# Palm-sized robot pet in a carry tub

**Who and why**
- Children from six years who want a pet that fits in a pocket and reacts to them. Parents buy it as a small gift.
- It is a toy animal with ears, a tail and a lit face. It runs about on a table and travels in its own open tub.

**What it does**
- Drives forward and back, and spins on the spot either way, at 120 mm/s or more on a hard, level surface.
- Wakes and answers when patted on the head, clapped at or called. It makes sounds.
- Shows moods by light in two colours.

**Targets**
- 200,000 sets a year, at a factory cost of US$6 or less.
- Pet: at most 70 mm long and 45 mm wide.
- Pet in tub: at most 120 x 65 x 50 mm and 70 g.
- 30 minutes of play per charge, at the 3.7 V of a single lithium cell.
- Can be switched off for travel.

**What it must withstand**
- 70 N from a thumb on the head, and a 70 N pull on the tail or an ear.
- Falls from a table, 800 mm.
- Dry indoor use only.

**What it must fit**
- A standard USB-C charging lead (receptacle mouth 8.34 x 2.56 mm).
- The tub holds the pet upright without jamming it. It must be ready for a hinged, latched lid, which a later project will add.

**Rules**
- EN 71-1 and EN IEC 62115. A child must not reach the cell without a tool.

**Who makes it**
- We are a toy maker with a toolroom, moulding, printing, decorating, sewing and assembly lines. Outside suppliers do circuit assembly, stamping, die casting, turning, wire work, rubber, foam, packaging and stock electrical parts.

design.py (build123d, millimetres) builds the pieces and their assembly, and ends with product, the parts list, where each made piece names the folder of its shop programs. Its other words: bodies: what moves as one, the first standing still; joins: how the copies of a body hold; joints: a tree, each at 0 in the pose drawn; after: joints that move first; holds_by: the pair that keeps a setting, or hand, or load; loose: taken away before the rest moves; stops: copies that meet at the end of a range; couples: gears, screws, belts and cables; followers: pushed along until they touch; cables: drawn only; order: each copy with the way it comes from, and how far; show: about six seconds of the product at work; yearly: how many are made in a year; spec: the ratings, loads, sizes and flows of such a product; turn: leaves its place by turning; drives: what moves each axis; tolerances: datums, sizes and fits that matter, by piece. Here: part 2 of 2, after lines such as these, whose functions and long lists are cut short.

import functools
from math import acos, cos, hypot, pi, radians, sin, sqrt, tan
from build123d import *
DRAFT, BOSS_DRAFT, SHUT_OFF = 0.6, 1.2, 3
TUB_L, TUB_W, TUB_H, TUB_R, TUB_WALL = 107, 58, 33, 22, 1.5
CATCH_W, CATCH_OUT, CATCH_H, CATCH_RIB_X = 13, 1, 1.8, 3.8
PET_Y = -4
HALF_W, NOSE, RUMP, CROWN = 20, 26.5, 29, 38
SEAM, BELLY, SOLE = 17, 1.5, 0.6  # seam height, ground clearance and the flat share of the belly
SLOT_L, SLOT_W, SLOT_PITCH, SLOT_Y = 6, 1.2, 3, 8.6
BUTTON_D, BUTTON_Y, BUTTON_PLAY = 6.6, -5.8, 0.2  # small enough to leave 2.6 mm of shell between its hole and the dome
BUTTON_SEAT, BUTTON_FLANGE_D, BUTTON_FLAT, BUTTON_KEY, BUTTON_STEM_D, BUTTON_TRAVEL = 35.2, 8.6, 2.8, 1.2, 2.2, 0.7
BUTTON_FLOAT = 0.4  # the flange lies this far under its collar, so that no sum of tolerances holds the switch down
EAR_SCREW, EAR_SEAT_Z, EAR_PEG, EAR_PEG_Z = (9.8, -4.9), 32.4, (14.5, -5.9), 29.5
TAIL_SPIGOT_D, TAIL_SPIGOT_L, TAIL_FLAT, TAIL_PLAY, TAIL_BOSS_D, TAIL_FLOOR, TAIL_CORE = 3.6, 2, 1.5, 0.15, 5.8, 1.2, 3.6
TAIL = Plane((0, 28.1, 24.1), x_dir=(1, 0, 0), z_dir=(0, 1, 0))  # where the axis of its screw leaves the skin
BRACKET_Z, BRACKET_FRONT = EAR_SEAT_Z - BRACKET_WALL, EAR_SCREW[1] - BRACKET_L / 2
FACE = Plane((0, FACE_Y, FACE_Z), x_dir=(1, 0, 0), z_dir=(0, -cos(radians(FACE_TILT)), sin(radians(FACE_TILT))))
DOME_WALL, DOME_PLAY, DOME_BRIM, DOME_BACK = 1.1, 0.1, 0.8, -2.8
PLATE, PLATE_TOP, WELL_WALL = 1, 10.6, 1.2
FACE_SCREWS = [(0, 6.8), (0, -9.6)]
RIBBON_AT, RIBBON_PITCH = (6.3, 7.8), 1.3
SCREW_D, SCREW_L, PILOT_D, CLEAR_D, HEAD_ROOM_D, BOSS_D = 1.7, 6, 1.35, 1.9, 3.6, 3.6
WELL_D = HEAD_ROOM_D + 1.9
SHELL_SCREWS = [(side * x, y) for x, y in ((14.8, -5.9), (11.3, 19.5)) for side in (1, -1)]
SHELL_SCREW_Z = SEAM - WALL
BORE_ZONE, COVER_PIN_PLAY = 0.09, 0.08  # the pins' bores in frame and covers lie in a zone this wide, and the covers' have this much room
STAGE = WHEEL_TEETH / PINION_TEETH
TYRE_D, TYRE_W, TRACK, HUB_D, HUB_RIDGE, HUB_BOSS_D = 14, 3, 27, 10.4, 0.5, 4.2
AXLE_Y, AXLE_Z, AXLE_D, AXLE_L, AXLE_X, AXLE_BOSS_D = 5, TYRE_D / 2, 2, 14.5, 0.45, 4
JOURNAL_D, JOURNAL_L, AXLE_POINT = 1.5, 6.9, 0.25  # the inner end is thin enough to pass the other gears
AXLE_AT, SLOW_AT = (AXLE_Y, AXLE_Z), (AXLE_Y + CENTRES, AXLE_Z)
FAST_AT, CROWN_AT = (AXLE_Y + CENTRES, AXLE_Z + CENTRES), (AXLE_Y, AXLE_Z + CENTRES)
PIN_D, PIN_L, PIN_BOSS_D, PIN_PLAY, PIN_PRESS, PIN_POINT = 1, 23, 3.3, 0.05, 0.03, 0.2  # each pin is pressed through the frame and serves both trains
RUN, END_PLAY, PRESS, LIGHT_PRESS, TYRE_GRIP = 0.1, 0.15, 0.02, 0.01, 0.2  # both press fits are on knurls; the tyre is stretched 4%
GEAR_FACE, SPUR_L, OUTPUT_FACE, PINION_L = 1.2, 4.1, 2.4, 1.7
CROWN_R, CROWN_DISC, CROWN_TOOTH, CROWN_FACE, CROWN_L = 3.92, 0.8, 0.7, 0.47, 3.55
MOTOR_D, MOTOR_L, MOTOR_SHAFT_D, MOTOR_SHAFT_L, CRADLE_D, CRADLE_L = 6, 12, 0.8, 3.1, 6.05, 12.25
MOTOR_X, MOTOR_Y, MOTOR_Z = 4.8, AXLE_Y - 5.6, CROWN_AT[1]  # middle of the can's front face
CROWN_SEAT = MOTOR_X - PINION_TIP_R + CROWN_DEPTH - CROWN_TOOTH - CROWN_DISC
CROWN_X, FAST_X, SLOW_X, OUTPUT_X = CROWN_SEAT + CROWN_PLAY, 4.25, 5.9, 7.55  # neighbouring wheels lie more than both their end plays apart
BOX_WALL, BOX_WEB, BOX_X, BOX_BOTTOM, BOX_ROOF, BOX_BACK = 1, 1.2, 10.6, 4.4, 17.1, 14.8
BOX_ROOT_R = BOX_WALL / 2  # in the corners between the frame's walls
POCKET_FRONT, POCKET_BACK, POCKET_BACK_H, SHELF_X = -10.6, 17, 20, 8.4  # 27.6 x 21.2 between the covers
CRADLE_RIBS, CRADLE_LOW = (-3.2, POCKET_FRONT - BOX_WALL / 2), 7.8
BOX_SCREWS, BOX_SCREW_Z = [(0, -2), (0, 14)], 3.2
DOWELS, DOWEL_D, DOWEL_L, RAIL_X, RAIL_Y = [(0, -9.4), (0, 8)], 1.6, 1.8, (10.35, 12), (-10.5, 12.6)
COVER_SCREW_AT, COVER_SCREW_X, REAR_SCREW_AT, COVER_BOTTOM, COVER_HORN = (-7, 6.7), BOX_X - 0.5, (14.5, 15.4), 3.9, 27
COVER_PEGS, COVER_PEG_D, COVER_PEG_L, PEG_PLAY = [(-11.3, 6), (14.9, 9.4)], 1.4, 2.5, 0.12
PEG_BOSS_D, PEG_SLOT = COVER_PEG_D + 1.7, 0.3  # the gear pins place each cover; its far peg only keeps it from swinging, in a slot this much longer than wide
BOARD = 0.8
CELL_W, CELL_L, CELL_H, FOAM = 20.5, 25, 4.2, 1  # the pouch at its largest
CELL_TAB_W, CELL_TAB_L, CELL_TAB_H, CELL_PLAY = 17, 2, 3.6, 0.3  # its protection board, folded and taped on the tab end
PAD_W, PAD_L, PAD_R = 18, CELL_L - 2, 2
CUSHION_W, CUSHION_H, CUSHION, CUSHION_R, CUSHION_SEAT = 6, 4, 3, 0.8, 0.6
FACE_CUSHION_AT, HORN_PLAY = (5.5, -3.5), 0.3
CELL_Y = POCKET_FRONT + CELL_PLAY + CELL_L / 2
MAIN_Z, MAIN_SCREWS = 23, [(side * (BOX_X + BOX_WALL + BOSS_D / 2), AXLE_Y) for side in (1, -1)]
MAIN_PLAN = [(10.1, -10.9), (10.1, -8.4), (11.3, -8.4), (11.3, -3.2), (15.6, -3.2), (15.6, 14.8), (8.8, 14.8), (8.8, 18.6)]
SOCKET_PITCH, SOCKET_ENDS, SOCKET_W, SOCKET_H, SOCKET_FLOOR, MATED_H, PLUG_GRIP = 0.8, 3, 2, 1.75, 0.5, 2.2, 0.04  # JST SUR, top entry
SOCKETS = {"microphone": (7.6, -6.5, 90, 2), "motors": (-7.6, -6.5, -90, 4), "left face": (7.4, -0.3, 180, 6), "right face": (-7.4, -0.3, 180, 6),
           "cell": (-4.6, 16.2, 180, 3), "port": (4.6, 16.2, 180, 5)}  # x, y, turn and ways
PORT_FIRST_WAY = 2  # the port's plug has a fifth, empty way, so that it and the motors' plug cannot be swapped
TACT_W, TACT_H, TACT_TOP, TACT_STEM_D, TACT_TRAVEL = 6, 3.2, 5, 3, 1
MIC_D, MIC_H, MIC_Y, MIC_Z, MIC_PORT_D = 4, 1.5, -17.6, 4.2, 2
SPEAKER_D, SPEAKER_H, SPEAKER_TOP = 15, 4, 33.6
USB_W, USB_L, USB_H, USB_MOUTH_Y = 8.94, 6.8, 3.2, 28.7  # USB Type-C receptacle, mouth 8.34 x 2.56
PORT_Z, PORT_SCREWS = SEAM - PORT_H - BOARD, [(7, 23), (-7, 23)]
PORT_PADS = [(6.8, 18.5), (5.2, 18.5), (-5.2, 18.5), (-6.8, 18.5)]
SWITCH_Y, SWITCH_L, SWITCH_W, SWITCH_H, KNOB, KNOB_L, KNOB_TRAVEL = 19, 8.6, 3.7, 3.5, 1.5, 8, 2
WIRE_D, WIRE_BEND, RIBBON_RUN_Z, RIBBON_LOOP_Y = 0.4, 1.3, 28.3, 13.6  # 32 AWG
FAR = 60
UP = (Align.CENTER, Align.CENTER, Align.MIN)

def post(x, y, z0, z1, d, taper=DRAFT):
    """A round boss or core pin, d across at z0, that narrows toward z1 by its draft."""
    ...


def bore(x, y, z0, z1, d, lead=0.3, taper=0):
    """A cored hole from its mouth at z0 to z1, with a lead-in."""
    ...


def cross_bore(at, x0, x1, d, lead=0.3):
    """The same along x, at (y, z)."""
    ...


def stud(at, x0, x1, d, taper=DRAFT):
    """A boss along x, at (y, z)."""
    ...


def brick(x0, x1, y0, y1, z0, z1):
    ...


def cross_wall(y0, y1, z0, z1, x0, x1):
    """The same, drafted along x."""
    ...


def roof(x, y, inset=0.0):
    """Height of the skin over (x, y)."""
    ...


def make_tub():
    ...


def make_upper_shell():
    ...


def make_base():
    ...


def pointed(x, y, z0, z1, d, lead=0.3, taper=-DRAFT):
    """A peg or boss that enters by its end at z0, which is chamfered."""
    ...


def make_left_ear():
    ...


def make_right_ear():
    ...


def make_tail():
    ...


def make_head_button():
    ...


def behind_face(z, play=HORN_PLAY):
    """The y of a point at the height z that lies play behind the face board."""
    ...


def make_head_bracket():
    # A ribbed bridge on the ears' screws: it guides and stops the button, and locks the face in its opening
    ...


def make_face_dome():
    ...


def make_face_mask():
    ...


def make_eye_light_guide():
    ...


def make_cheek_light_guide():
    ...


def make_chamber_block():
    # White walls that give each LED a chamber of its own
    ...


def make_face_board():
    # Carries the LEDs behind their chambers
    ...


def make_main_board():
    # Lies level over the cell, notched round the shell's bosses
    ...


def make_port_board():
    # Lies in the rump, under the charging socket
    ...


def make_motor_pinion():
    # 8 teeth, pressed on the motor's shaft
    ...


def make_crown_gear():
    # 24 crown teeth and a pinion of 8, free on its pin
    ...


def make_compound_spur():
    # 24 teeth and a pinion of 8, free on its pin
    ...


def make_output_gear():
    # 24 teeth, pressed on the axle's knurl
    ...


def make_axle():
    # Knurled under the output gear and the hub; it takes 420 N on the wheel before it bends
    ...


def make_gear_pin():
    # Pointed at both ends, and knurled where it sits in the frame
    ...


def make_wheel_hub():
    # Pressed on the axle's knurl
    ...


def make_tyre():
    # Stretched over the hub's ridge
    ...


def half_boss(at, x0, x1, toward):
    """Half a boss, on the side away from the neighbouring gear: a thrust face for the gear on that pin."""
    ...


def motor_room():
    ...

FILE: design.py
def make_gearbox_frame():
    # Centre web, roof and cell pocket, with the inner bearings of both gear trains
    web, back, tail, under = BOX_WEB / 2, BOX_BACK + BOX_WALL, MOTOR_Y - CRADLE_L, BOX_ROOF - BOX_WALL
    front, half, seat = POCKET_FRONT - BOX_WALL, BOX_WALL / 2, CROWN_SEAT - 2 * END_PLAY
    pin_seats = ((CROWN_AT, CROWN_SEAT), (FAST_AT, seat), (SLOW_AT, seat))
    with BuildPart() as frame:
        add(cross_wall(front, back, under, BOX_ROOF, 0, BOX_X))
        # The pocket runs on as a shelf under the cell's protection board
        add(cross_wall(BOX_BACK, POCKET_BACK + BOX_WALL, under, BOX_ROOF, 0, SHELF_X))
        add(cross_wall(POCKET_BACK, POCKET_BACK + BOX_WALL, under, POCKET_BACK_H, 0, SHELF_X))
        add(cross_wall(front, POCKET_FRONT, under, MAIN_Z, 0, BOX_X))
        # Rounds outside the pocket's two corners
        fillet([frame.edges().sort_by_distance((MOTOR_X, y, under))[0] for y in (front, POCKET_BACK + BOX_WALL)], BOX_ROOT_R + BOX_WALL)
        # Centre web and back wall
        add(cross_wall(tail - BOX_WALL, back, BOX_BOTTOM, BOX_ROOF, 0, web))
        add(cross_wall(BOX_BACK, back, BOX_BOTTOM, BOX_ROOF, 0, BOX_X))
        # Motor cradle, with a stop at each end of the can
        add([cross_wall(y - half, y + half, low, high, 0, MOTOR_X - 0.1) for y, low, high in zip(CRADLE_RIBS, (CRADLE_LOW, COVER_PEGS[0][1]), (BOX_ROOF, MAIN_Z - 1))])
        add(cross_wall(MOTOR_Y, MOTOR_Y + 0.9, BOX_BOTTOM, BOX_ROOF, 0, MOTOR_X - 0.9))
        add(cross_wall(tail - BOX_WALL, tail, MOTOR_Z - 2, MOTOR_Z + 2, 0, MOTOR_X - 1.6))
        # Rounds in the corners between the walls
        fillet([edge for edge in frame.edges() if edge.length > 2 and edge.is_interior], BOX_ROOT_R)
        add(motor_room(), mode=Mode.SUBTRACT)
        # Bearing bosses and thrust faces
        add([stud(at, 0, x, PIN_BOSS_D) for at, x in pin_seats])
        add(stud(AXLE_AT, 0, seat, PIN_BOSS_D))
        add(half_boss(FAST_AT, seat, FAST_X - END_PLAY, 0))
        add(half_boss(SLOW_AT, seat, SLOW_X - END_PLAY, -90))
        # Bosses for the screws and pegs
        add([cross_wall(y - BOSS_D / 2, y + BOSS_D / 2, BOX_BOTTOM, BOX_SCREW_Z + SCREW_L + 1.8, 0, BOSS_D / 2) for _, y in BOX_SCREWS])
        add(stud(COVER_SCREW_AT, 0, COVER_SCREW_X - 1.1, BOSS_D))
        add(stud(REAR_SCREW_AT, 0, BOX_X, BOSS_D))
        add(stud(COVER_PEGS[1], 0, BOX_X, PEG_BOSS_D))
        with BuildSketch(Plane.YZ):
            with Locations(COVER_PEGS[0]):
                SlotCenterToCenter(PEG_SLOT, PEG_BOSS_D)
        extrude(amount=BOX_X, taper=DRAFT)
        add([cross_bore(at, x, 0, PIN_D - PIN_PRESS) for at, x in pin_seats], mode=Mode.SUBTRACT)
        add(cross_bore(AXLE_AT, seat, AXLE_X - 0.05, JOURNAL_D + RUN), mode=Mode.SUBTRACT)
        add(cross_bore(COVER_SCREW_AT, COVER_SCREW_X - 1.1, COVER_SCREW_X - SCREW_L - 0.6, PILOT_D), mode=Mode.SUBTRACT)
        add(cross_bore(REAR_SCREW_AT, BOX_X, BOX_X + BOX_WALL - SCREW_L - 0.6, PILOT_D), mode=Mode.SUBTRACT)
        add(cross_bore(COVER_PEGS[1], BOX_X, BOX_X - COVER_PEG_L - 0.4, COVER_PEG_D + PEG_PLAY), mode=Mode.SUBTRACT)
        # The far peg's slot and its lead-in
        with BuildSketch(Plane.YZ.offset(BOX_X)) as slot:
            with Locations(COVER_PEGS[0]):
                SlotCenterToCenter(PEG_SLOT, COVER_PEG_D + PEG_PLAY)
        extrude(amount=-COVER_PEG_L - 0.4, mode=Mode.SUBTRACT)
        extrude(offset(slot.sketch, 0.2, mode=Mode.PRIVATE), amount=-0.3, taper=45, mode=Mode.SUBTRACT)
        mirror(about=Plane.YZ)
        # Two dowels place it in the base
        add([pointed(x, y, BOX_BOTTOM - DOWEL_L, BOX_BOTTOM + 1.3, DOWEL_D, taper=0) for x, y in DOWELS])
        add(frame_pilots(), mode=Mode.SUBTRACT)
    return frame.part


def frame_pilots():
    return [bore(x, y, BOX_BOTTOM, BOX_SCREW_Z + SCREW_L + 0.7, PILOT_D) for x, y in BOX_SCREWS]


def make_left_gearbox_cover():
    # Outer bearings, the other half of the motor cradle, the main board's boss and a horn behind the face
    out, back, front, half = BOX_X + BOX_WALL, BOX_BACK + BOX_WALL, MOTOR_Y - MOTOR_L - 0.2, BOX_WALL / 2
    (bx, by), horn = MAIN_SCREWS[0], MAIN_PLAN[1][1] - 0.3
    with BuildPart() as cover:
        with BuildSketch(Plane.YZ.offset(BOX_X)):
            Polygon((front, COVER_BOTTOM + 0.8), (front + 2, COVER_BOTTOM), (back - 3, COVER_BOTTOM), (back, COVER_BOTTOM + 1.5), (back, MAIN_Z), (horn, MAIN_Z),
                    (horn, COVER_HORN), (behind_face(COVER_HORN), COVER_HORN), (behind_face(SEAM), SEAM), (front, SEAM - 1.5), align=None)
            with Locations(COVER_PEGS[1]):
                Circle(COVER_PEG_D / 2 + 0.8)
            with Locations(REAR_SCREW_AT):
                Circle(BOSS_D / 2 + 0.1)
                Circle(CLEAR_D / 2, mode=Mode.SUBTRACT)
        extrude(amount=BOX_WALL)
        add([cross_wall(y - half, y + half, CRADLE_LOW, BOX_ROOF - BOX_WALL - 0.15, BOX_X, MOTOR_X + 0.1) for y in CRADLE_RIBS])
        add(cross_wall(CRADLE_RIBS[1], CRADLE_RIBS[0], MOTOR_Z - CUSHION_H / 2, MOTOR_Z + CUSHION_H / 2, BOX_X, BOX_X - CUSHION_SEAT))
        add(motor_room(), mode=Mode.SUBTRACT)
        # Bearing bosses and thrust faces
        slow_end, axle_end = SLOW_X + SPUR_L + END_PLAY, OUTPUT_X + OUTPUT_FACE + END_PLAY
        add([stud(at, BOX_X, slow_end, PIN_BOSS_D) for at in (CROWN_AT, SLOW_AT)])
        add(stud(FAST_AT, BOX_X, FAST_X + SPUR_L + END_PLAY, PIN_BOSS_D))
        add([stud(AXLE_AT, BOX_X, axle_end, AXLE_BOSS_D), stud(AXLE_AT, out, (TRACK - TYRE_W) / 2 - END_PLAY, AXLE_BOSS_D)])
        add(half_boss(CROWN_AT, slow_end, CROWN_X + CROWN_L + END_PLAY, 90))
        for at, x in ((CROWN_AT, slow_end), (FAST_AT, FAST_X + SPUR_L + END_PLAY), (SLOW_AT, slow_end)):
            add(cross_bore(at, x, out, PIN_D + COVER_PIN_PLAY), mode=Mode.SUBTRACT)
        add(cross_bore(AXLE_AT, axle_end, TRACK / 2, AXLE_D + RUN), mode=Mode.SUBTRACT)
        # Pegs and the sunk seat of the front screw
        add([stud(at, BOX_X, BOX_X - COVER_PEG_L, COVER_PEG_D, 0) for at in COVER_PEGS])
        add(stud(COVER_SCREW_AT, BOX_X, COVER_SCREW_X - 1.1, WELL_D - 0.2))
        add([stud(COVER_SCREW_AT, COVER_SCREW_X, FAR, HEAD_ROOM_D, 0), stud(COVER_SCREW_AT, 0, FAR, CLEAR_D, 0)], mode=Mode.SUBTRACT)
        # Boss for the main board
        with BuildSketch(Plane.XY.offset(MAIN_Z)):
            with Locations((bx, by)):
                Circle(BOSS_D / 2)
                Rectangle(bx - out, BOSS_D, align=(Align.MAX, Align.CENTER))
        extrude(amount=-SCREW_L)
        add(bore(bx, by, MAIN_Z, MAIN_Z - SCREW_L, PILOT_D), mode=Mode.SUBTRACT)
    return cover.part


def make_right_gearbox_cover():
    return mirror(make_left_gearbox_cover(), Plane.YZ)


def make_foam_pad():
    # Cushions the cell
    with BuildPart() as pad:
        with BuildSketch():
            RectangleRounded(PAD_W, PAD_L, PAD_R)
        extrude(amount=FOAM)
    return pad.part


def make_cushion():
    # Takes up the play: presses a motor into its cradle, or the face stack against the shells
    with BuildPart() as cushion:
        with BuildSketch():
            RectangleRounded(CUSHION_W, CUSHION_H, CUSHION_R)
        extrude(amount=CUSHION)
    return cushion.part


def make_screw():
    with BuildPart() as screw:
        with BuildSketch(Plane.XZ):
            Polygon((0, -SCREW_L), (0.15, -SCREW_L), (SCREW_D / 2, 1.36 - SCREW_L), (SCREW_D / 2, 0), (1.6, 0), (1.6, 0.82), (1.1, 1.41), (0, 1.41), align=None)
        revolve(axis=Axis.Z)
        with BuildSketch(Plane.XY.offset(1.41)):
            Rectangle(1.7, 0.4)
            Rectangle(0.4, 1.7)
        extrude(amount=-0.7, mode=Mode.SUBTRACT)
    return screw.part


def make_motor():
    with BuildPart() as motor:
        add(post(0, 0, 0, -MOTOR_L, MOTOR_D, 0))
        chamfer(motor.edges().filter_by(GeomType.CIRCLE), 0.2)
        add(post(0, 0, 0, 1 - MOTOR_L, MOTOR_SHAFT_D + 0.04, 0), mode=Mode.SUBTRACT)
    return motor.part


def make_motor_shaft():
    # Its end is knurled under the pinion
    with BuildPart() as shaft:
        add(post(0, 0, 1.05 - MOTOR_L, MOTOR_SHAFT_L, MOTOR_SHAFT_D, 0))
    return shaft.part


def make_cell():
    with BuildPart() as cell:
        Box(CELL_W, CELL_L, CELL_H, align=UP)
        fillet(cell.edges().filter_by(Axis.Y), 1)
        with Locations((0, (CELL_L + CELL_TAB_L) / 2, CELL_H / 2)):
            Box(CELL_TAB_W, CELL_TAB_L, CELL_TAB_H)
    return cell.part


def make_microphone():
    with BuildPart() as capsule:
        Cylinder(MIC_D / 2, MIC_H, align=UP)
        chamfer(capsule.edges().filter_by(GeomType.CIRCLE), 0.15)
    return capsule.part


def plug_outline(ways, grip=0.0):
    """The plug's body, with a key on one side of its first way; it locks by the grip of its ends."""
    wide = (ways - 1) * SOCKET_PITCH + SOCKET_ENDS - 1 + grip
    with BuildSketch() as outline:
        Rectangle(wide, SOCKET_W - 0.8)
        with Locations((0.3 - wide / 2, -0.2)):
            Rectangle(0.6, SOCKET_W - 0.8)
    return outline.sketch.moved(Pos(0, 0, SOCKET_FLOOR))


def make_socket(ways):
    with BuildPart() as socket:
        Box((ways - 1) * SOCKET_PITCH + SOCKET_ENDS, SOCKET_W, SOCKET_H, align=UP)
        extrude(plug_outline(ways), amount=SOCKET_H, mode=Mode.SUBTRACT)
    return socket.part


def make_plug(ways):
    with BuildPart() as plug:
        extrude(plug_outline(ways, PLUG_GRIP), amount=MATED_H - SOCKET_FLOOR)
    return plug.part


def make_speaker():
    with BuildPart() as speaker:
        with BuildSketch(Plane.XZ):
            r = SPEAKER_D / 2
            Polygon((0, -SPEAKER_H), (4.5, -SPEAKER_H), (4.5, -2.4), (r, -2.4), (r, 0), (r - 0.9, 0), (r - 1.2, -0.4), (3, -1), (0, -0.5), align=None)
        revolve(axis=Axis.Z)
    return speaker.part


def make_head_switch():
    with BuildPart() as switch:
        Box(TACT_W, TACT_W, TACT_H, align=UP)
        add(post(0, 0, 0.6, TACT_H, TACT_STEM_D + 0.1, 0), mode=Mode.SUBTRACT)
        with GridLocations(TACT_W + 0.8, 0, 2, 1):
            Box(0.8, 1.4, 0.3, align=UP)
    return switch.part


def make_head_switch_plunger():
    with BuildPart() as plunger:
        add(post(0, 0, 0.6 + TACT_TRAVEL, TACT_TOP, TACT_STEM_D, 0))
    return plunger.part


def make_power_switch():
    with BuildPart() as switch:
        add(brick(-SWITCH_L / 2, SWITCH_L / 2, -SWITCH_W / 2, SWITCH_W / 2, -SWITCH_H, 0))
        add(brick(-(KNOB + KNOB_TRAVEL) / 2, (KNOB + KNOB_TRAVEL) / 2, -KNOB / 2 - 0.05, KNOB / 2 + 0.05, -SWITCH_H, -1), mode=Mode.SUBTRACT)
        add(brick(-(KNOB + KNOB_TRAVEL) / 2 - 1, (KNOB + KNOB_TRAVEL) / 2 + 1, -1.3, 1.3, 0.4 - SWITCH_H, -0.9), mode=Mode.SUBTRACT)
    return switch.part


def make_power_slider():
    with BuildPart() as slider:
        add(brick(-KNOB / 2, KNOB / 2, -KNOB / 2, KNOB / 2, -SWITCH_H - KNOB_L, -1))
        add(brick(-KNOB / 2 - 1, KNOB / 2 + 1, -1.25, 1.25, 0.45 - SWITCH_H, -0.95))
    return slider.part


def make_usb_socket():
    # Mouth and tongue to the USB Type-C standard
    with BuildPart() as socket:
        with BuildSketch(Plane.XZ):
            with Locations((0, USB_H / 2)):
                RectangleRounded(USB_W, USB_H, 1.3)
        extrude(amount=USB_L)
        with BuildSketch(Plane.XZ):
            with Locations((0, USB_H / 2)):
                SlotOverall(8.34, 2.56)
                Rectangle(6.69, 0.7, mode=Mode.SUBTRACT)
        extrude(amount=6.2, mode=Mode.SUBTRACT)
    return socket.part


PET = Pos(0, PET_Y, TUB_WALL)
ON_FACE = PET * FACE.location
SIDES = (1, -1)


def across(side, x, at):
    """The place of a piece whose axis points outward from the centre web."""
    return PET * Plane((side * x, *at), x_dir=(0, 1, 0), z_dir=(side, 0, 0)).location


def lengthwise(side, y):
    """The place of a piece on a motor's axis."""
    return PET * Plane((side * MOTOR_X, y, MOTOR_Z), x_dir=(1, 0, 0), z_dir=(0, 1, 0)).location


def on_board(lead):
    """The place of that lead's socket and plug on the main board."""
    x, y, turn, _ = SOCKETS[lead]
    return PET * Pos(x, y, MAIN_Z + BOARD) * Rot(0, 0, turn)


if __name__ == "__main__":
    screw, pin, spur, crown, output, pinion = make_screw(), make_gear_pin(), make_compound_spur(), make_crown_gear(), make_output_gear(), make_motor_pinion()
    axle, hub, tyre, motor, shaft, cushion = make_axle(), make_wheel_hub(), make_tyre(), make_motor(), make_motor_shaft(), make_cushion()
    upward = Rot(180, 0, 0)
    assembly = Compound(children=[
        Location() * make_tub(),  # Tub-1
        PET * make_base(),  # Base-1
        PET * make_upper_shell(),  # Upper shell-1
        PET * make_left_ear(),  # Left ear-1
        PET * make_right_ear(),  # Right ear-1
        PET * TAIL.location * make_tail(),  # Tail-1
        PET * make_head_button(),  # Head button-1
        PET * make_head_bracket(),  # Head bracket-1
        ON_FACE * make_face_dome(),  # Face dome-1
        ON_FACE * make_face_mask(),  # Face mask-1
        ON_FACE * make_eye_light_guide(),  # Eye light guide-1
        ON_FACE * make_cheek_light_guide(),  # Cheek light guide-1
        ON_FACE * make_chamber_block(),  # Chamber block-1
        ON_FACE * Pos(0, 0, DOME_BACK - PLATE - BOARD) * make_face_board(),  # Face board-1
        PET * make_gearbox_frame(),  # Gearbox frame-1
        PET * make_left_gearbox_cover(),  # Left gearbox cover-1
        PET * make_right_gearbox_cover(),  # Right gearbox cover-1
        *[lengthwise(side, MOTOR_Y) * motor for side in SIDES],  # Motor
        *[lengthwise(side, MOTOR_Y) * shaft for side in SIDES],  # Motor shaft
        *[lengthwise(side, MOTOR_Y + MOTOR_SHAFT_L - PINION_L) * pinion for side in SIDES],  # Motor pinion
        *[across(side, CROWN_X, CROWN_AT) * crown for side in SIDES],  # Crown gear
        *[across(side, x, at) * spur for x, at in ((FAST_X, FAST_AT), (SLOW_X, SLOW_AT)) for side in SIDES],  # Compound spur
        *[across(side, OUTPUT_X, AXLE_AT) * output for side in SIDES],  # Output gear
        *[across(1, -PIN_L / 2, at) * pin for at in (CROWN_AT, FAST_AT, SLOW_AT)],  # Gear pin
        *[across(side, AXLE_X, AXLE_AT) * axle for side in SIDES],  # Axle
        *[across(side, (TRACK - TYRE_W) / 2, AXLE_AT) * hub for side in SIDES],  # Wheel hub
        *[across(side, (TRACK - TYRE_W) / 2, AXLE_AT) * tyre for side in SIDES],  # Tyre
        *[PET * Pos(0, CELL_Y, z) * make_foam_pad() for z in (BOX_ROOF, BOX_ROOF + FOAM + CELL_H)],  # Foam pad
        *[across(side, BOX_X - CUSHION_SEAT - CUSHION, (sum(CRADLE_RIBS) / 2, MOTOR_Z)) * cushion for side in SIDES],  # Cushion
        *[ON_FACE * Pos(side * FACE_CUSHION_AT[0], FACE_CUSHION_AT[1], DOME_BACK - PLATE - BOARD - CUSHION) * cushion for side in SIDES],  # Cushion
        PET * Pos(0, CELL_Y, BOX_ROOF + FOAM) * make_cell(),  # Cell-1
        PET * Pos(0, 0, MAIN_Z) * make_main_board(),  # Main board-1
        PET * Pos(0, BUTTON_Y, MAIN_Z + BOARD) * make_head_switch(),  # Head switch-1
        PET * Pos(0, BUTTON_Y, MAIN_Z + BOARD) * make_head_switch_plunger(),  # Head switch plunger-1
        on_board("microphone") * make_socket(2),  # Microphone socket-1
        on_board("microphone") * make_plug(2),  # Microphone plug-1
        on_board("cell") * make_socket(3),  # Cell socket-1
        on_board("cell") * make_plug(3),  # Cell plug-1
        on_board("motors") * make_socket(4),  # Power socket-1
        on_board("motors") * make_plug(4),  # Power plug-1
        on_board("port") * make_socket(5),  # Port socket-1
        on_board("port") * make_plug(5),  # Port plug-1
        *[on_board(lead) * make_socket(6) for lead in ("left face", "right face")],  # Ribbon socket
        *[on_board(lead) * make_plug(6) for lead in ("left face", "right face")],  # Ribbon plug
        PET * Pos(0, SLOT_Y, SPEAKER_TOP) * make_speaker(),  # Speaker-1
        PET * Pos(0, MIC_Y, MIC_Z) * make_microphone(),  # Microphone-1
        PET * Pos(0, 0, PORT_Z) * make_port_board(),  # Port board-1
        PET * Pos(0, USB_MOUTH_Y, PORT_Z + BOARD) * make_usb_socket(),  # USB socket-1
        PET * Pos(0, SWITCH_Y, PORT_Z) * make_power_switch(),  # Power switch-1
        PET * Pos(KNOB_TRAVEL / 2, SWITCH_Y, PORT_Z) * make_power_slider(),  # Power slider-1
        *[PET * Pos(x, y, SHELL_SCREW_Z) * upward * screw for x, y in SHELL_SCREWS],  # Screw
        *[PET * Pos(x, y, BOX_SCREW_Z) * upward * screw for x, y in BOX_SCREWS],  # Screw
        *[across(side, COVER_SCREW_X, COVER_SCREW_AT) * screw for side in SIDES],  # Screw
        *[PET * Pos(x, y, MAIN_Z + BOARD) * screw for x, y in MAIN_SCREWS],  # Screw
        *[PET * Pos(x, y, PORT_Z + BOARD) * screw for x, y in PORT_SCREWS],  # Screw
        *[ON_FACE * Pos(x, y, DOME_BACK - PLATE - BOARD) * upward * screw for x, y in FACE_SCREWS],  # Screw
        *[across(side, BOX_X + BOX_WALL, REAR_SCREW_AT) * screw for side in SIDES],  # Screw
        *[PET * Pos(side * EAR_SCREW[0], EAR_SCREW[1], BRACKET_Z) * upward * screw for side in SIDES],  # Screw
        PET * TAIL.location * Pos(0, 0, -TAIL_SPIGOT_L - TAIL_FLOOR) * upward * screw,  # Screw-19
    ])


def at(x, y, z):
    """A point of the pet, in the product's frame."""
    return [x, y + PET_Y, z + TUB_WALL]


def wire(colour, *way):
    return {"d": WIRE_D, "finish": colour + " plastic", "through": [["pet", at(*point), list(heading)] for point, heading in way]}


def contact(socket, pin):
    """Where the wire of that pin goes down into its plug on the main board."""
    x, y, turn, ways = SOCKETS[socket]
    along = (pin - (ways + 1) / 2) * SOCKET_PITCH
    return x + along * cos(radians(turn)), y + along * sin(radians(turn)), MAIN_Z + BOARD + MATED_H


def up_the_side(side, k, socket, pin):
    """Round the front of a cover, up ahead of the shell's boss, and down into the plug."""
    x, y, z = contact(socket, pin)
    out, lane = BOX_X + BOX_WALL + 0.5, -13.7 + 0.8 * k
    return (((side * (out + 0.6), lane, 15.5), (0, 0.3, 1)), ((side * out, lane + 1.6, 21), (0, 0.3, 1)), ((side * out, y - 0.6, z - 0.8), (-side * 0.15, 0.5, 1)),
            ((x + side * WIRE_BEND, y, z + WIRE_BEND), (-side, 0, 0)), ((x, y, z), DOWN))


def motor_lead(side, k, colour):
    """Both motors share one plug on the right; the left pair crosses low, ahead of the gearbox."""
    tail, n = MOTOR_Y - MOTOR_L, k + (2 if side < 0 else 0)
    start, level = (side * MOTOR_X - 1.2, tail, MOTOR_Z - 0.6 + 1.2 * k), 8.6 + 0.6 * k
    if side > 0:
        way = (((MOTOR_X - 1.4, tail - 1.5 - 0.6 * k, level + 1.2), (-0.3, -0.1, -1)), ((1, tail - 1.6 - 0.6 * k, level), (-1, 0, 0)), ((-10.4, tail - 2.8 + 0.5 * k, level + 1), (-1, 0, 0.3)))
    else:
        way = (((-MOTOR_X - 2.9, tail - 1.5, start[2]), (-1, 0, 0)), ((-11, tail - 1.3 + 0.5 * k, start[2]), (-1, 0.1, 0.1)))
    return wire(colour, (start, (0, -1, 0)), *way, *up_the_side(-1, n, "motors", 4 - n))


def microphone_lead(k, colour):
    y, level = MIC_Y - 0.6 + 1.2 * k, MIC_Z + MIC_H + WIRE_BEND
    return wire(colour, ((1, y, MIC_Z + MIC_H), (0, 0, 1)), ((1 + WIRE_BEND, y, level), (1, 0, 0)), ((10, y + 2.2, level + 1.6), (1, 0.5, 0.6)), *up_the_side(1, k, "microphone", k + 1))


def ribbon_loop(socket, pin):
    """One way of a bonded ribbon, from under the bracket back to a creased hairpin and forward into its plug.
    The ribbons are 43 mm long; 39 reach the sockets while the head stands on its face over the base's nose."""
    x, y, z = contact(socket, pin)
    low = z + WIRE_BEND
    return (((x, y - 2.5, RIBBON_RUN_Z), (0, 1, 0)), ((x, RIBBON_LOOP_Y, low + 2 * WIRE_BEND), (0, 1, 0)), ((x, RIBBON_LOOP_Y + WIRE_BEND, low + WIRE_BEND), DOWN),
            ((x, RIBBON_LOOP_Y, low), (0, -1, 0)), ((x, y + WIRE_BEND, low), (0, -1, 0)), ((x, y, z), DOWN))


def face_lead(side, k, colour):
    pad = FACE.from_local_coords((side * (RIBBON_AT[0] + (k - 2) * RIBBON_PITCH), RIBBON_AT[1], DOME_BACK - PLATE - BOARD))
    return wire(colour, (pad, IN), *(ribbon_loop("left face", 5 - k) if side > 0 else ribbon_loop("right face", 2 + k)))


def speaker_lead(side, colour):
    """The inner way of each ribbon: it turns back under the bracket, where it is tacked, and runs to the speaker."""
    loop_way = ribbon_loop("left face", 6) if side > 0 else ribbon_loop("right face", 1)
    (x, y, z), pad = loop_way[0][0], SLOT_Y - 5.6
    inner = x - side * 2 * WIRE_BEND
    return wire(colour, ((inner, pad, SPEAKER_TOP - 2.4), DOWN), ((inner, pad - 2.9, z), (0, -1, 0)), ((inner, y, z), (0, -1, 0)), (((inner + x) / 2, y - WIRE_BEND, z), (side, 0, 0)), *loop_way)


def over_the_edge(socket, pin):
    """Up behind the main board's rear edge, and down into the plug."""
    x, y, z = contact(socket, pin)
    return ((x, y + 4.2, MAIN_Z + 0.3), (0, 0, 1)), ((x, y + 4.2, z), (0, 0, 1)), ((x, y + 2.1, z + 2.1), (0, -1, 0)), ((x, y, z), (0, 0, -1))


def cell_lead(k, colour):
    x = contact("cell", k + 1)[0]
    return wire(colour, ((x, CELL_Y + CELL_L / 2 + CELL_TAB_L, POCKET_BACK_H + 0.8), (0, 1, 0)), ((x, POCKET_BACK + 1.2, POCKET_BACK_H + 0.8), (0, 1, 0)), *over_the_edge("cell", k + 1))


def port_lead(k, colour):
    (x, y), goal = PORT_PADS[k], contact("port", PORT_FIRST_WAY + k)[0]
    return wire(colour, ((x, y, PORT_Z + BOARD), (0, 0, 1)), (((x + goal) / 2, y + 0.9, SEAM + 1.2 + 0.7 * (k % 2)), (goal - x, 1, 2)), *over_the_edge("port", PORT_FIRST_WAY + k))


def put(copies, way=(0, 0, 1), travel=45):
    return {"put": [copies] if isinstance(copies, str) else copies, "from": list(way), "travel": travel}


def screws(*numbers):
    return [f"Screw-{n}" for n in numbers]

def drive_side(n, name):
    """Bodies, joints, meshes, joins and steps of one gear train."""
    side, cover, out = SIDES[n - 1], f"{name.title()} gearbox cover-1", (SIDES[n - 1], 0, 0)
    wheel, slow, fast, crown, rotor = (f"{name} {body}" for body in ("wheel", "slow spur", "fast spur", "crown", "rotor"))
    slow_gear, fast_gear = f"Compound spur-{n + 2}", f"Compound spur-{n}"
    hinge = lambda body, point, axis=(1, 0, 0): {"name": body, "type": "hinge", "on": "pet", "moves": body, "at": at(*point), "axis": list(axis)}
    return {
        "bodies": {wheel: [f"{piece}-{n}" for piece in ("Axle", "Output gear", "Wheel hub", "Tyre")],
                   slow: [slow_gear], fast: [fast_gear], crown: [f"Crown gear-{n}"], rotor: [f"Motor shaft-{n}", f"Motor pinion-{n}"]},
        "joints": [hinge(wheel, (side * BOX_X, *AXLE_AT)), hinge(slow, (side * (SLOW_X + 1), *SLOW_AT)), hinge(fast, (side * (FAST_X + 1), *FAST_AT)),
                   hinge(crown, (side * (CROWN_X + 1), *CROWN_AT)), hinge(rotor, (side * MOTOR_X, MOTOR_Y, MOTOR_Z), (0, 1, 0))],
        "couples": [{"follows": slow, "drive": wheel, "ratio": -STAGE, "between": [slow_gear, f"Output gear-{n}"]},
                    {"follows": fast, "drive": slow, "ratio": -STAGE, "between": [fast_gear, slow_gear]},
                    {"follows": crown, "drive": fast, "ratio": -STAGE, "between": [f"Crown gear-{n}", fast_gear]},
                    {"follows": rotor, "drive": crown, "ratio": -side * STAGE, "between": [f"Motor pinion-{n}", f"Crown gear-{n}"]}],
        # 0.21 mN m stalled at 0.17 A and 0.07 mN m at 20,000 rpm, through 81 to 1 at 60% with greased gears: 180 mm/s; the tyre slips at 0.8 mN m
        "drive": {"joint": wheel, "by": [f"Motor-{n}", f"Motor shaft-{n}"], "rated": 0.003, "peak": 0.01, "speed": 1480},
        "joins": [[f"Motor pinion-{n}", f"Motor shaft-{n}", "press"], [f"Output gear-{n}", f"Axle-{n}", "press"], [f"Wheel hub-{n}", f"Axle-{n}", "press"],
                  [f"Tyre-{n}", f"Wheel hub-{n}", "press"], [f"Cushion-{n}", f"Motor-{n}", "glue"]],
        "steps": [put(f"Crown gear-{n}", out, 15),
                  {"group": f"{name} motor", "steps": [{"put": [f"Motor-{n}", f"Motor shaft-{n}"]}, put(f"Motor pinion-{n}", (0, 1, 0), 6)]}, put(f"@{name} motor", out, 15),
                  put(fast_gear, out, 15), put(slow_gear, out, 15),
                  {"group": f"{name} axle", "steps": [{"put": [f"Axle-{n}"]}, put(f"Output gear-{n}", (-side, 0, 0), 12)]}, put(f"@{name} axle", out, 15),
                  put(f"Cushion-{n}", out, 15), put(cover, out, 15), put(screws(6 + n, 14 + n), out, 12),
                  {"group": f"{name} tyre", "steps": [{"put": [f"Wheel hub-{n}"]}, put(f"Tyre-{n}", out, 6)]}, put(f"@{name} tyre", out, 8)]}


LEFT, RIGHT = drive_side(1, "left"), drive_side(2, "right")
PINS = [f"Gear pin-{n}" for n in (1, 2, 3)]
WAYS = {"Microphone": 2, "Cell": 3, "Power": 4, "Port": 5, "Ribbon": 6}
CONNECTORS = [(f"{kind} socket-{n}", f"{kind} plug-{n}") for kind, n in (("Microphone", 1), ("Power", 1), ("Port", 1), ("Ribbon", 1), ("Ribbon", 2), ("Cell", 1))]
CHASSIS = [*(f"{piece}-1" for piece in (
    "Base", "Upper shell", "Left ear", "Right ear", "Tail", "Head bracket", "Microphone", "Face dome", "Face mask", "Eye light guide", "Cheek light guide", "Chamber block", "Face board", "Gearbox frame",
    "Left gearbox cover", "Right gearbox cover", "Foam pad", "Cell", "Main board", "Head switch", "Speaker", "Port board", "USB socket", "Power switch", "Motor")),
    "Motor-2", "Foam pad-2", *(f"Cushion-{n}" for n in range(1, 5)), *PINS, *(copy for pair in CONNECTORS for copy in pair), *screws(*range(1, 20))]
LIFT, RUN_R, RUN_FROM, RUN_TO = 36, 70, 80, 150  # the lift over the tub's rim; radius, start and end of the curve that the pet runs on the table


def run_to(angle, seconds):
    """The pet drives along its curve, each wheel rolling its own arc."""
    wheels = {f"{name} wheel": (angle - RUN_FROM) * (RUN_R - side * TRACK / 2) / (TYRE_D / 2) for name, side in zip(("left", "right"), SIDES)}
    return {"move": {"carry.turn": angle, **wheels}, "seconds": seconds}


OUT, IN, DOWN = FACE.z_dir, -FACE.z_dir, (0, 0, -1)
CHILD_N = 70
BLUE, WHITE, GREY = "#b7d6e2 plastic", "#f0efe8 plastic", "#3c3f44 plastic"
MOTOR = "coreless DC motor 6 x 12 mm with knurled 0.8 mm shaft, 3.7 V, 20000 rpm at 60 mA, 0.2 A at stall"
HEAD_SWITCH = "tactile switch 6 x 6 x 5 mm with silicone dome, 1.6 N, 12 V 50 mA, makes at 0.4 mm of its 1 mm travel, with its own return spring"
POWER_SWITCH = "slide switch SS-12D00G8, 50 V 0.5 A, with detent"

GEARBOX_STEPS = [{"put": ["Gearbox frame-1"]}, put(PINS, (1, 0, 0), 25), *LEFT["steps"], *RIGHT["steps"]]
PORT_STEPS = [{"put": ["Port board-1"]}, put("USB socket-1", travel=8), put(["Power switch-1", "Power slider-1"], DOWN, 8)]
CONTROLLER_STEPS = [{"put": ["Main board-1"]}, put(["Head switch-1", "Head switch plunger-1"], travel=8), put([socket for socket, _ in CONNECTORS], travel=8)]
FACE_STEPS = [{"put": ["Face mask-1"]}, put("Eye light guide-1", IN, 15), put("Cheek light guide-1", IN, 15), put("Chamber block-1", IN, 15),
              put("Face board-1", IN, 10), put(screws(13, 14), IN, 10), put(["Cushion-3", "Cushion-4"], IN, 10), put("Face dome-1", OUT, 15)]
# The head is built crown down in a nest, where face and button lie in their seats by their weight until the bracket locks them
HEAD_STEPS = [{"put": ["Upper shell-1"]}, put(["Left ear-1", "Right ear-1"], travel=15), put("Tail-1", TAIL.z_dir, 10), put(screws(19), -TAIL.z_dir, 15),
              {"group": "face", "steps": FACE_STEPS}, {"put": ["@face"], "path": [list(IN * 2), [0, 1, -1], [0, 0, -30]]},
              {"put": ["Head button-1"], "path": [[0, 0, -3.4], [0, 1.2, -1.6], [0, 0, -25]]}, put("Speaker-1", DOWN, 25),
              put("Head bracket-1", DOWN, 30), put(screws(17, 18), DOWN, 20)]
# The ribbons are plugged in from above while the head stands on its face over the base's nose; as it swings shut they fold at their creases, between the guards
PET_STEPS = [{"put": ["Base-1"]}, put("Microphone-1", travel=20),
             {"group": "port", "steps": PORT_STEPS}, put("@port"), put(screws(11, 12), travel=20),
             {"group": "gearbox", "steps": GEARBOX_STEPS}, put("@gearbox"), put(screws(5, 6), DOWN, 12),
             put("Foam pad-1", travel=15), put("Cell-1", travel=15), put("Foam pad-2", travel=15),
             {"group": "controller", "steps": CONTROLLER_STEPS}, put("@controller", travel=15), put(screws(9, 10), travel=15),
             {"group": "head", "steps": HEAD_STEPS}, *(put(plug, travel=6) for _, plug in CONNECTORS), put("@head", travel=35), put(screws(1, 2, 3, 4), DOWN, 25)]


def gear_centres(x):
    """Close positions for the bores of the three gear pins, at x in the frame or a cover."""
    return [{"at": [x, *centre], "position": BORE_ZONE} for centre in (CROWN_AT, FAST_AT, SLOW_AT)]


def made(name, material, finish):
    return {name: {"folder": name.lower().replace(" ", "_"), "material": material, "finish": finish}}


product = {
    "name": "Robot pet in its carry tub",
    "yearly": 200000,
    "pieces": {
        **made("Tub", "ABS", "#e6e6f2 plastic"),
        **made("Base", "ABS", BLUE), **made("Upper shell", "ABS", BLUE), **made("Head button", "ABS", BLUE), **made("Head bracket", "acetal (POM)", GREY),
        **made("Left ear", "ABS", BLUE), **made("Right ear", "ABS", BLUE), **made("Tail", "ABS", BLUE),
        **made("Face dome", "PC", "clear"), **made("Face mask", "ABS", "#adc3d8 plastic"), **made("Chamber block", "ABS", WHITE),
        **made("Eye light guide", "PC", "#62a4ff plastic"), **made("Cheek light guide", "PC", "#f03cf5 plastic"),  # milky, and take these colours from their LEDs
        **made("Face board", "FR4", "green plastic"), **made("Main board", "FR4", "green plastic"), **made("Port board", "FR4", "green plastic"),
        **made("Gearbox frame", "acetal (POM)", GREY), **made("Left gearbox cover", "acetal (POM)", GREY), **made("Right gearbox cover", "acetal (POM)", GREY),
        **made("Output gear", "acetal (POM)", WHITE),
        **made("Motor pinion", "PA6", WHITE), **made("Crown gear", "PA6", WHITE), **made("Compound spur", "PA6", WHITE),  # nylon fills the thin roots of the pinions
        **made("Axle", "stainless steel 304", "stainless steel"), **made("Gear pin", "stainless steel 304", "stainless steel"),
        **made("Wheel hub", "ABS", WHITE), **made("Tyre", "TPE", "#55585c plastic"),
        **made("Foam pad", "foam", "black foam"), **made("Cushion", "foam", "black foam"),
        "Screw": {"bought": f"TAPPING {SCREW_D}x{SCREW_L}"},
        "Motor": {"bought": MOTOR, "material": "steel", "finish": "nickel", "grams": 1.5},
        "Motor shaft": {"bought": MOTOR, "material": "steel", "finish": "steel", "grams": 0.06},
        "Cell": {"bought": "lithium polymer pouch cell 402025, 3.7 V 150 mAh, 5 C, 27 x 20.5 x 4.2 mm with protection circuit and thermistor", "finish": "aluminium", "grams": 4},
        "Microphone": {"bought": "electret microphone capsule 4 x 1.5 mm, 2 V 0.3 mA", "finish": "aluminium", "grams": 0.1},
        **{f"{kind} socket": {"bought": f"JST SUR header BM{ways:02d}B-SURS-TF, 0.5 A", "finish": WHITE, "grams": 0.01 * ways} for kind, ways in WAYS.items()},
        **{f"{kind} plug": {"bought": f"JST SUR plug {ways:02d}SUR-32S, 0.5 A", "finish": WHITE, "grams": 0.005 * ways} for kind, ways in WAYS.items()},
        "Speaker": {"bought": "speaker 15 x 4 mm, 32 ohm 0.25 W", "material": "steel", "finish": "blackened steel", "grams": 1.2},
        "Head switch": {"bought": HEAD_SWITCH, "finish": "steel", "grams": 0.15},
        "Head switch plunger": {"bought": HEAD_SWITCH, "finish": "black plastic", "grams": 0.04},
        "Power switch": {"bought": POWER_SWITCH, "finish": "nickel", "grams": 0.25},
        "Power slider": {"bought": POWER_SWITCH, "finish": "black plastic", "grams": 0.05},
        "USB socket": {"bought": "USB Type-C receptacle USB4125, 6 pins, power only, 5 V 3 A", "material": "steel", "finish": "nickel", "grams": 0.5},
    },
    "bodies": {"tub": ["Tub-1"], "pet": CHASSIS, "head button": ["Head button-1"], "plunger": ["Head switch plunger-1"], "power slide": ["Power slider-1"],
               **LEFT["bodies"], **RIGHT["bodies"]},
    "joins": [*([f"{name} ear-1", "Upper shell-1", "glue"] for name in ("Left", "Right")),  # solvent cement all round the ear's foot, besides its screw
              ["Face dome-1", "Chamber block-1", "glue"],
              ["Speaker-1", "Upper shell-1", "glue"], ["Microphone-1", "Base-1", "glue"], *([pin, "Gearbox frame-1", "press"] for pin in PINS),
              *(join for socket, plug in CONNECTORS for join in ([socket, "Main board-1", "solder"], [plug, socket, "press"])),
              ["Foam pad-1", "Cell-1", "glue"], ["Foam pad-2", "Cell-1", "glue"], ["Cushion-3", "Face board-1", "glue"], ["Cushion-4", "Face board-1", "glue"],  # self-adhesive
              ["Head switch-1", "Main board-1", "solder"], ["Power switch-1", "Port board-1", "solder"], ["USB socket-1", "Port board-1", "solder"],
              *LEFT["joins"], *RIGHT["joins"]],
    "joints": [
        {"name": "carry", "type": "turn-slide", "on": "tub", "moves": "pet", "at": at(RUN_R, AXLE_Y, 0), "axis": [0, 0, 1],
         "range": {"slide": [0, LIFT], "turn": [0, RUN_TO]}, "loose": True, "after": {"carry.slide": LIFT}},
        {"name": "head button", "type": "slide", "on": "pet", "moves": "head button", "at": at(0, BUTTON_Y, BUTTON_SEAT), "axis": [0, 0, -1],
         "range": [-BUTTON_FLOAT, BUTTON_TRAVEL], "holds_by": ["Head button-1", "Head switch plunger-1"]},
        {"name": "head switch", "type": "slide", "on": "pet", "moves": "plunger", "at": at(0, BUTTON_Y, MAIN_Z + BOARD + 2), "axis": [0, 0, -1],
         "range": [0, TACT_TRAVEL], "holds_by": ["Head switch plunger-1", "Head switch-1"]},
        {"name": "power", "type": "slide", "on": "pet", "moves": "power slide", "at": at(KNOB_TRAVEL / 2, SWITCH_Y, PORT_Z - 2), "axis": [-1, 0, 0],
         "range": [0, KNOB_TRAVEL], "holds_by": ["Power slider-1", "Power switch-1"]},
        *LEFT["joints"], *RIGHT["joints"]],
    # The button has no spring of its own: it lies on the plunger, which the switch's dome returns and its cover stops.
    # It lands on the bracket midway between the switch's contact and its end, so a hard press goes into the shell, not the board.
    "followers": [{"joint": "head switch", "between": ["Head switch plunger-1", "Head button-1"], "toward": -1}],
    "stops": [{"joint": "head button", "at": -BUTTON_FLOAT, "between": ["Head button-1", "Upper shell-1"]},
              {"joint": "head button", "at": BUTTON_TRAVEL, "between": ["Head button-1", "Head bracket-1"]},
              {"joint": "head switch", "at": TACT_TRAVEL, "between": ["Head switch plunger-1", "Head switch-1"]},
              *({"joint": "power", "at": end, "between": ["Power slider-1", "Power switch-1"]} for end in (0, KNOB_TRAVEL))],
    "tolerances": {"Gearbox frame": {"features": gear_centres(BOX_WEB / 2)},
                   "Left gearbox cover": {"features": gear_centres(BOX_X)}, "Right gearbox cover": {"features": gear_centres(-BOX_X)}},
    "couples": LEFT["couples"] + RIGHT["couples"],
    "drives": [LEFT["drive"], RIGHT["drive"]],
    # Rails: VBUS, 5 V 0.3 A from the USB socket, by the port lead to the 0.1 A charger and, through a diode, to VCC.
    # VBAT, 3.7 V from the protected cell through a resettable fuse of 0.5 A, by the port lead to the power slide.
    # VM, back from the slide to the dual H-bridge: 0.39 A at most; a 5.1 V zener takes what the motors generate when the pet is pushed.
    # VCC, from VM through a transistor that VBUS turns off, to controller, microphone, voice chip, amplifier and LEDs: 0.14 A at most.
    # The cell gives 0.2 A in play, and 0.53 A (3.5 C) for 0.3 s with both wheels held and all lights and sound on; slide and plugs bear 0.5 A for good.
    # Motors: 60 mA each running, by one four-way lead. The winding limits each to 0.2 A, under the bridge's trip at 0.27 A, and the controller reads both shunts and stops a stall after 0.3 s.
    # On the cable the controller runs from VBUS whatever the slide says: it keeps the bridge asleep, pulses the cheeks while the cell charges and lights the eyes when it is full.
    # LEDs: eight outputs of the controller, by two six-way ribbons. Speaker: the voice chip's amplifier, by the inner way of each ribbon.
    # Microphone: a pair of leads to a transistor stage and an analogue input; the pet listens for claps and voices between moves. Head switch: an input, on the board.
    # The cell's thermistor goes to the charger. There is no brake, encoder or stop button; the power slide cuts the drives.
    # Each lead ends in a keyed JST SUR plug on the main board, and is tacked with glue beside its solder joint; the glue isn't drawn
    "cables": [*(motor_lead(side, k, colour) for side in SIDES for k, colour in enumerate(("red", "blue"))),
               *(face_lead(side, k, "grey") for side in SIDES for k in range(5)),
               *(speaker_lead(side, "grey") for side in SIDES),
               *(microphone_lead(k, colour) for k, colour in enumerate(("red", "black"))),
               *(cell_lead(k, colour) for k, colour in enumerate(("red", "black", "white"))),
               *(port_lead(k, colour) for k, colour in enumerate(("yellow", "red", "orange", "black")))],
    "order": [{"put": ["Tub-1"]}, {"group": "pet", "steps": PET_STEPS}, put("@pet")],
    "show": [{"move": {"head button": BUTTON_TRAVEL}, "seconds": 0.3}, {"move": {"head button": 0}, "light": True, "seconds": 0.4},
             {"move": {"carry.slide": LIFT}, "seconds": 0.6}, {"move": {"carry.turn": RUN_FROM}, "seconds": 0.9}, {"move": {"carry.slide": 0}, "seconds": 0.5},
             run_to(RUN_TO, 1.4), run_to(RUN_FROM, 1.4), run_to((RUN_FROM + RUN_TO) / 2, 0.8)],
    # The loads are a child's: a thumb on the button, and a pull on the tail or an ear.
    "spec": {"grams": 57, "size": [TUB_L + CATCH_OUT, TUB_W, None], "volts": 3.7, "run_hours": 0.5,
             "loads": [{"on": "Head button-1", "newtons": CHILD_N, "way": list(DOWN), "at": at(0, BUTTON_Y, roof(0, BUTTON_Y))},
                       {"on": "Tail-1", "newtons": CHILD_N, "way": list(TAIL.z_dir), "at": at(*TAIL.from_local_coords((0, 0, TAIL_CORE + 1)))},
                       {"on": "Left ear-1", "newtons": CHILD_N, "way": [0, 0, 1], "at": at(*EAR_SCREW, CROWN + 2)}]},
}
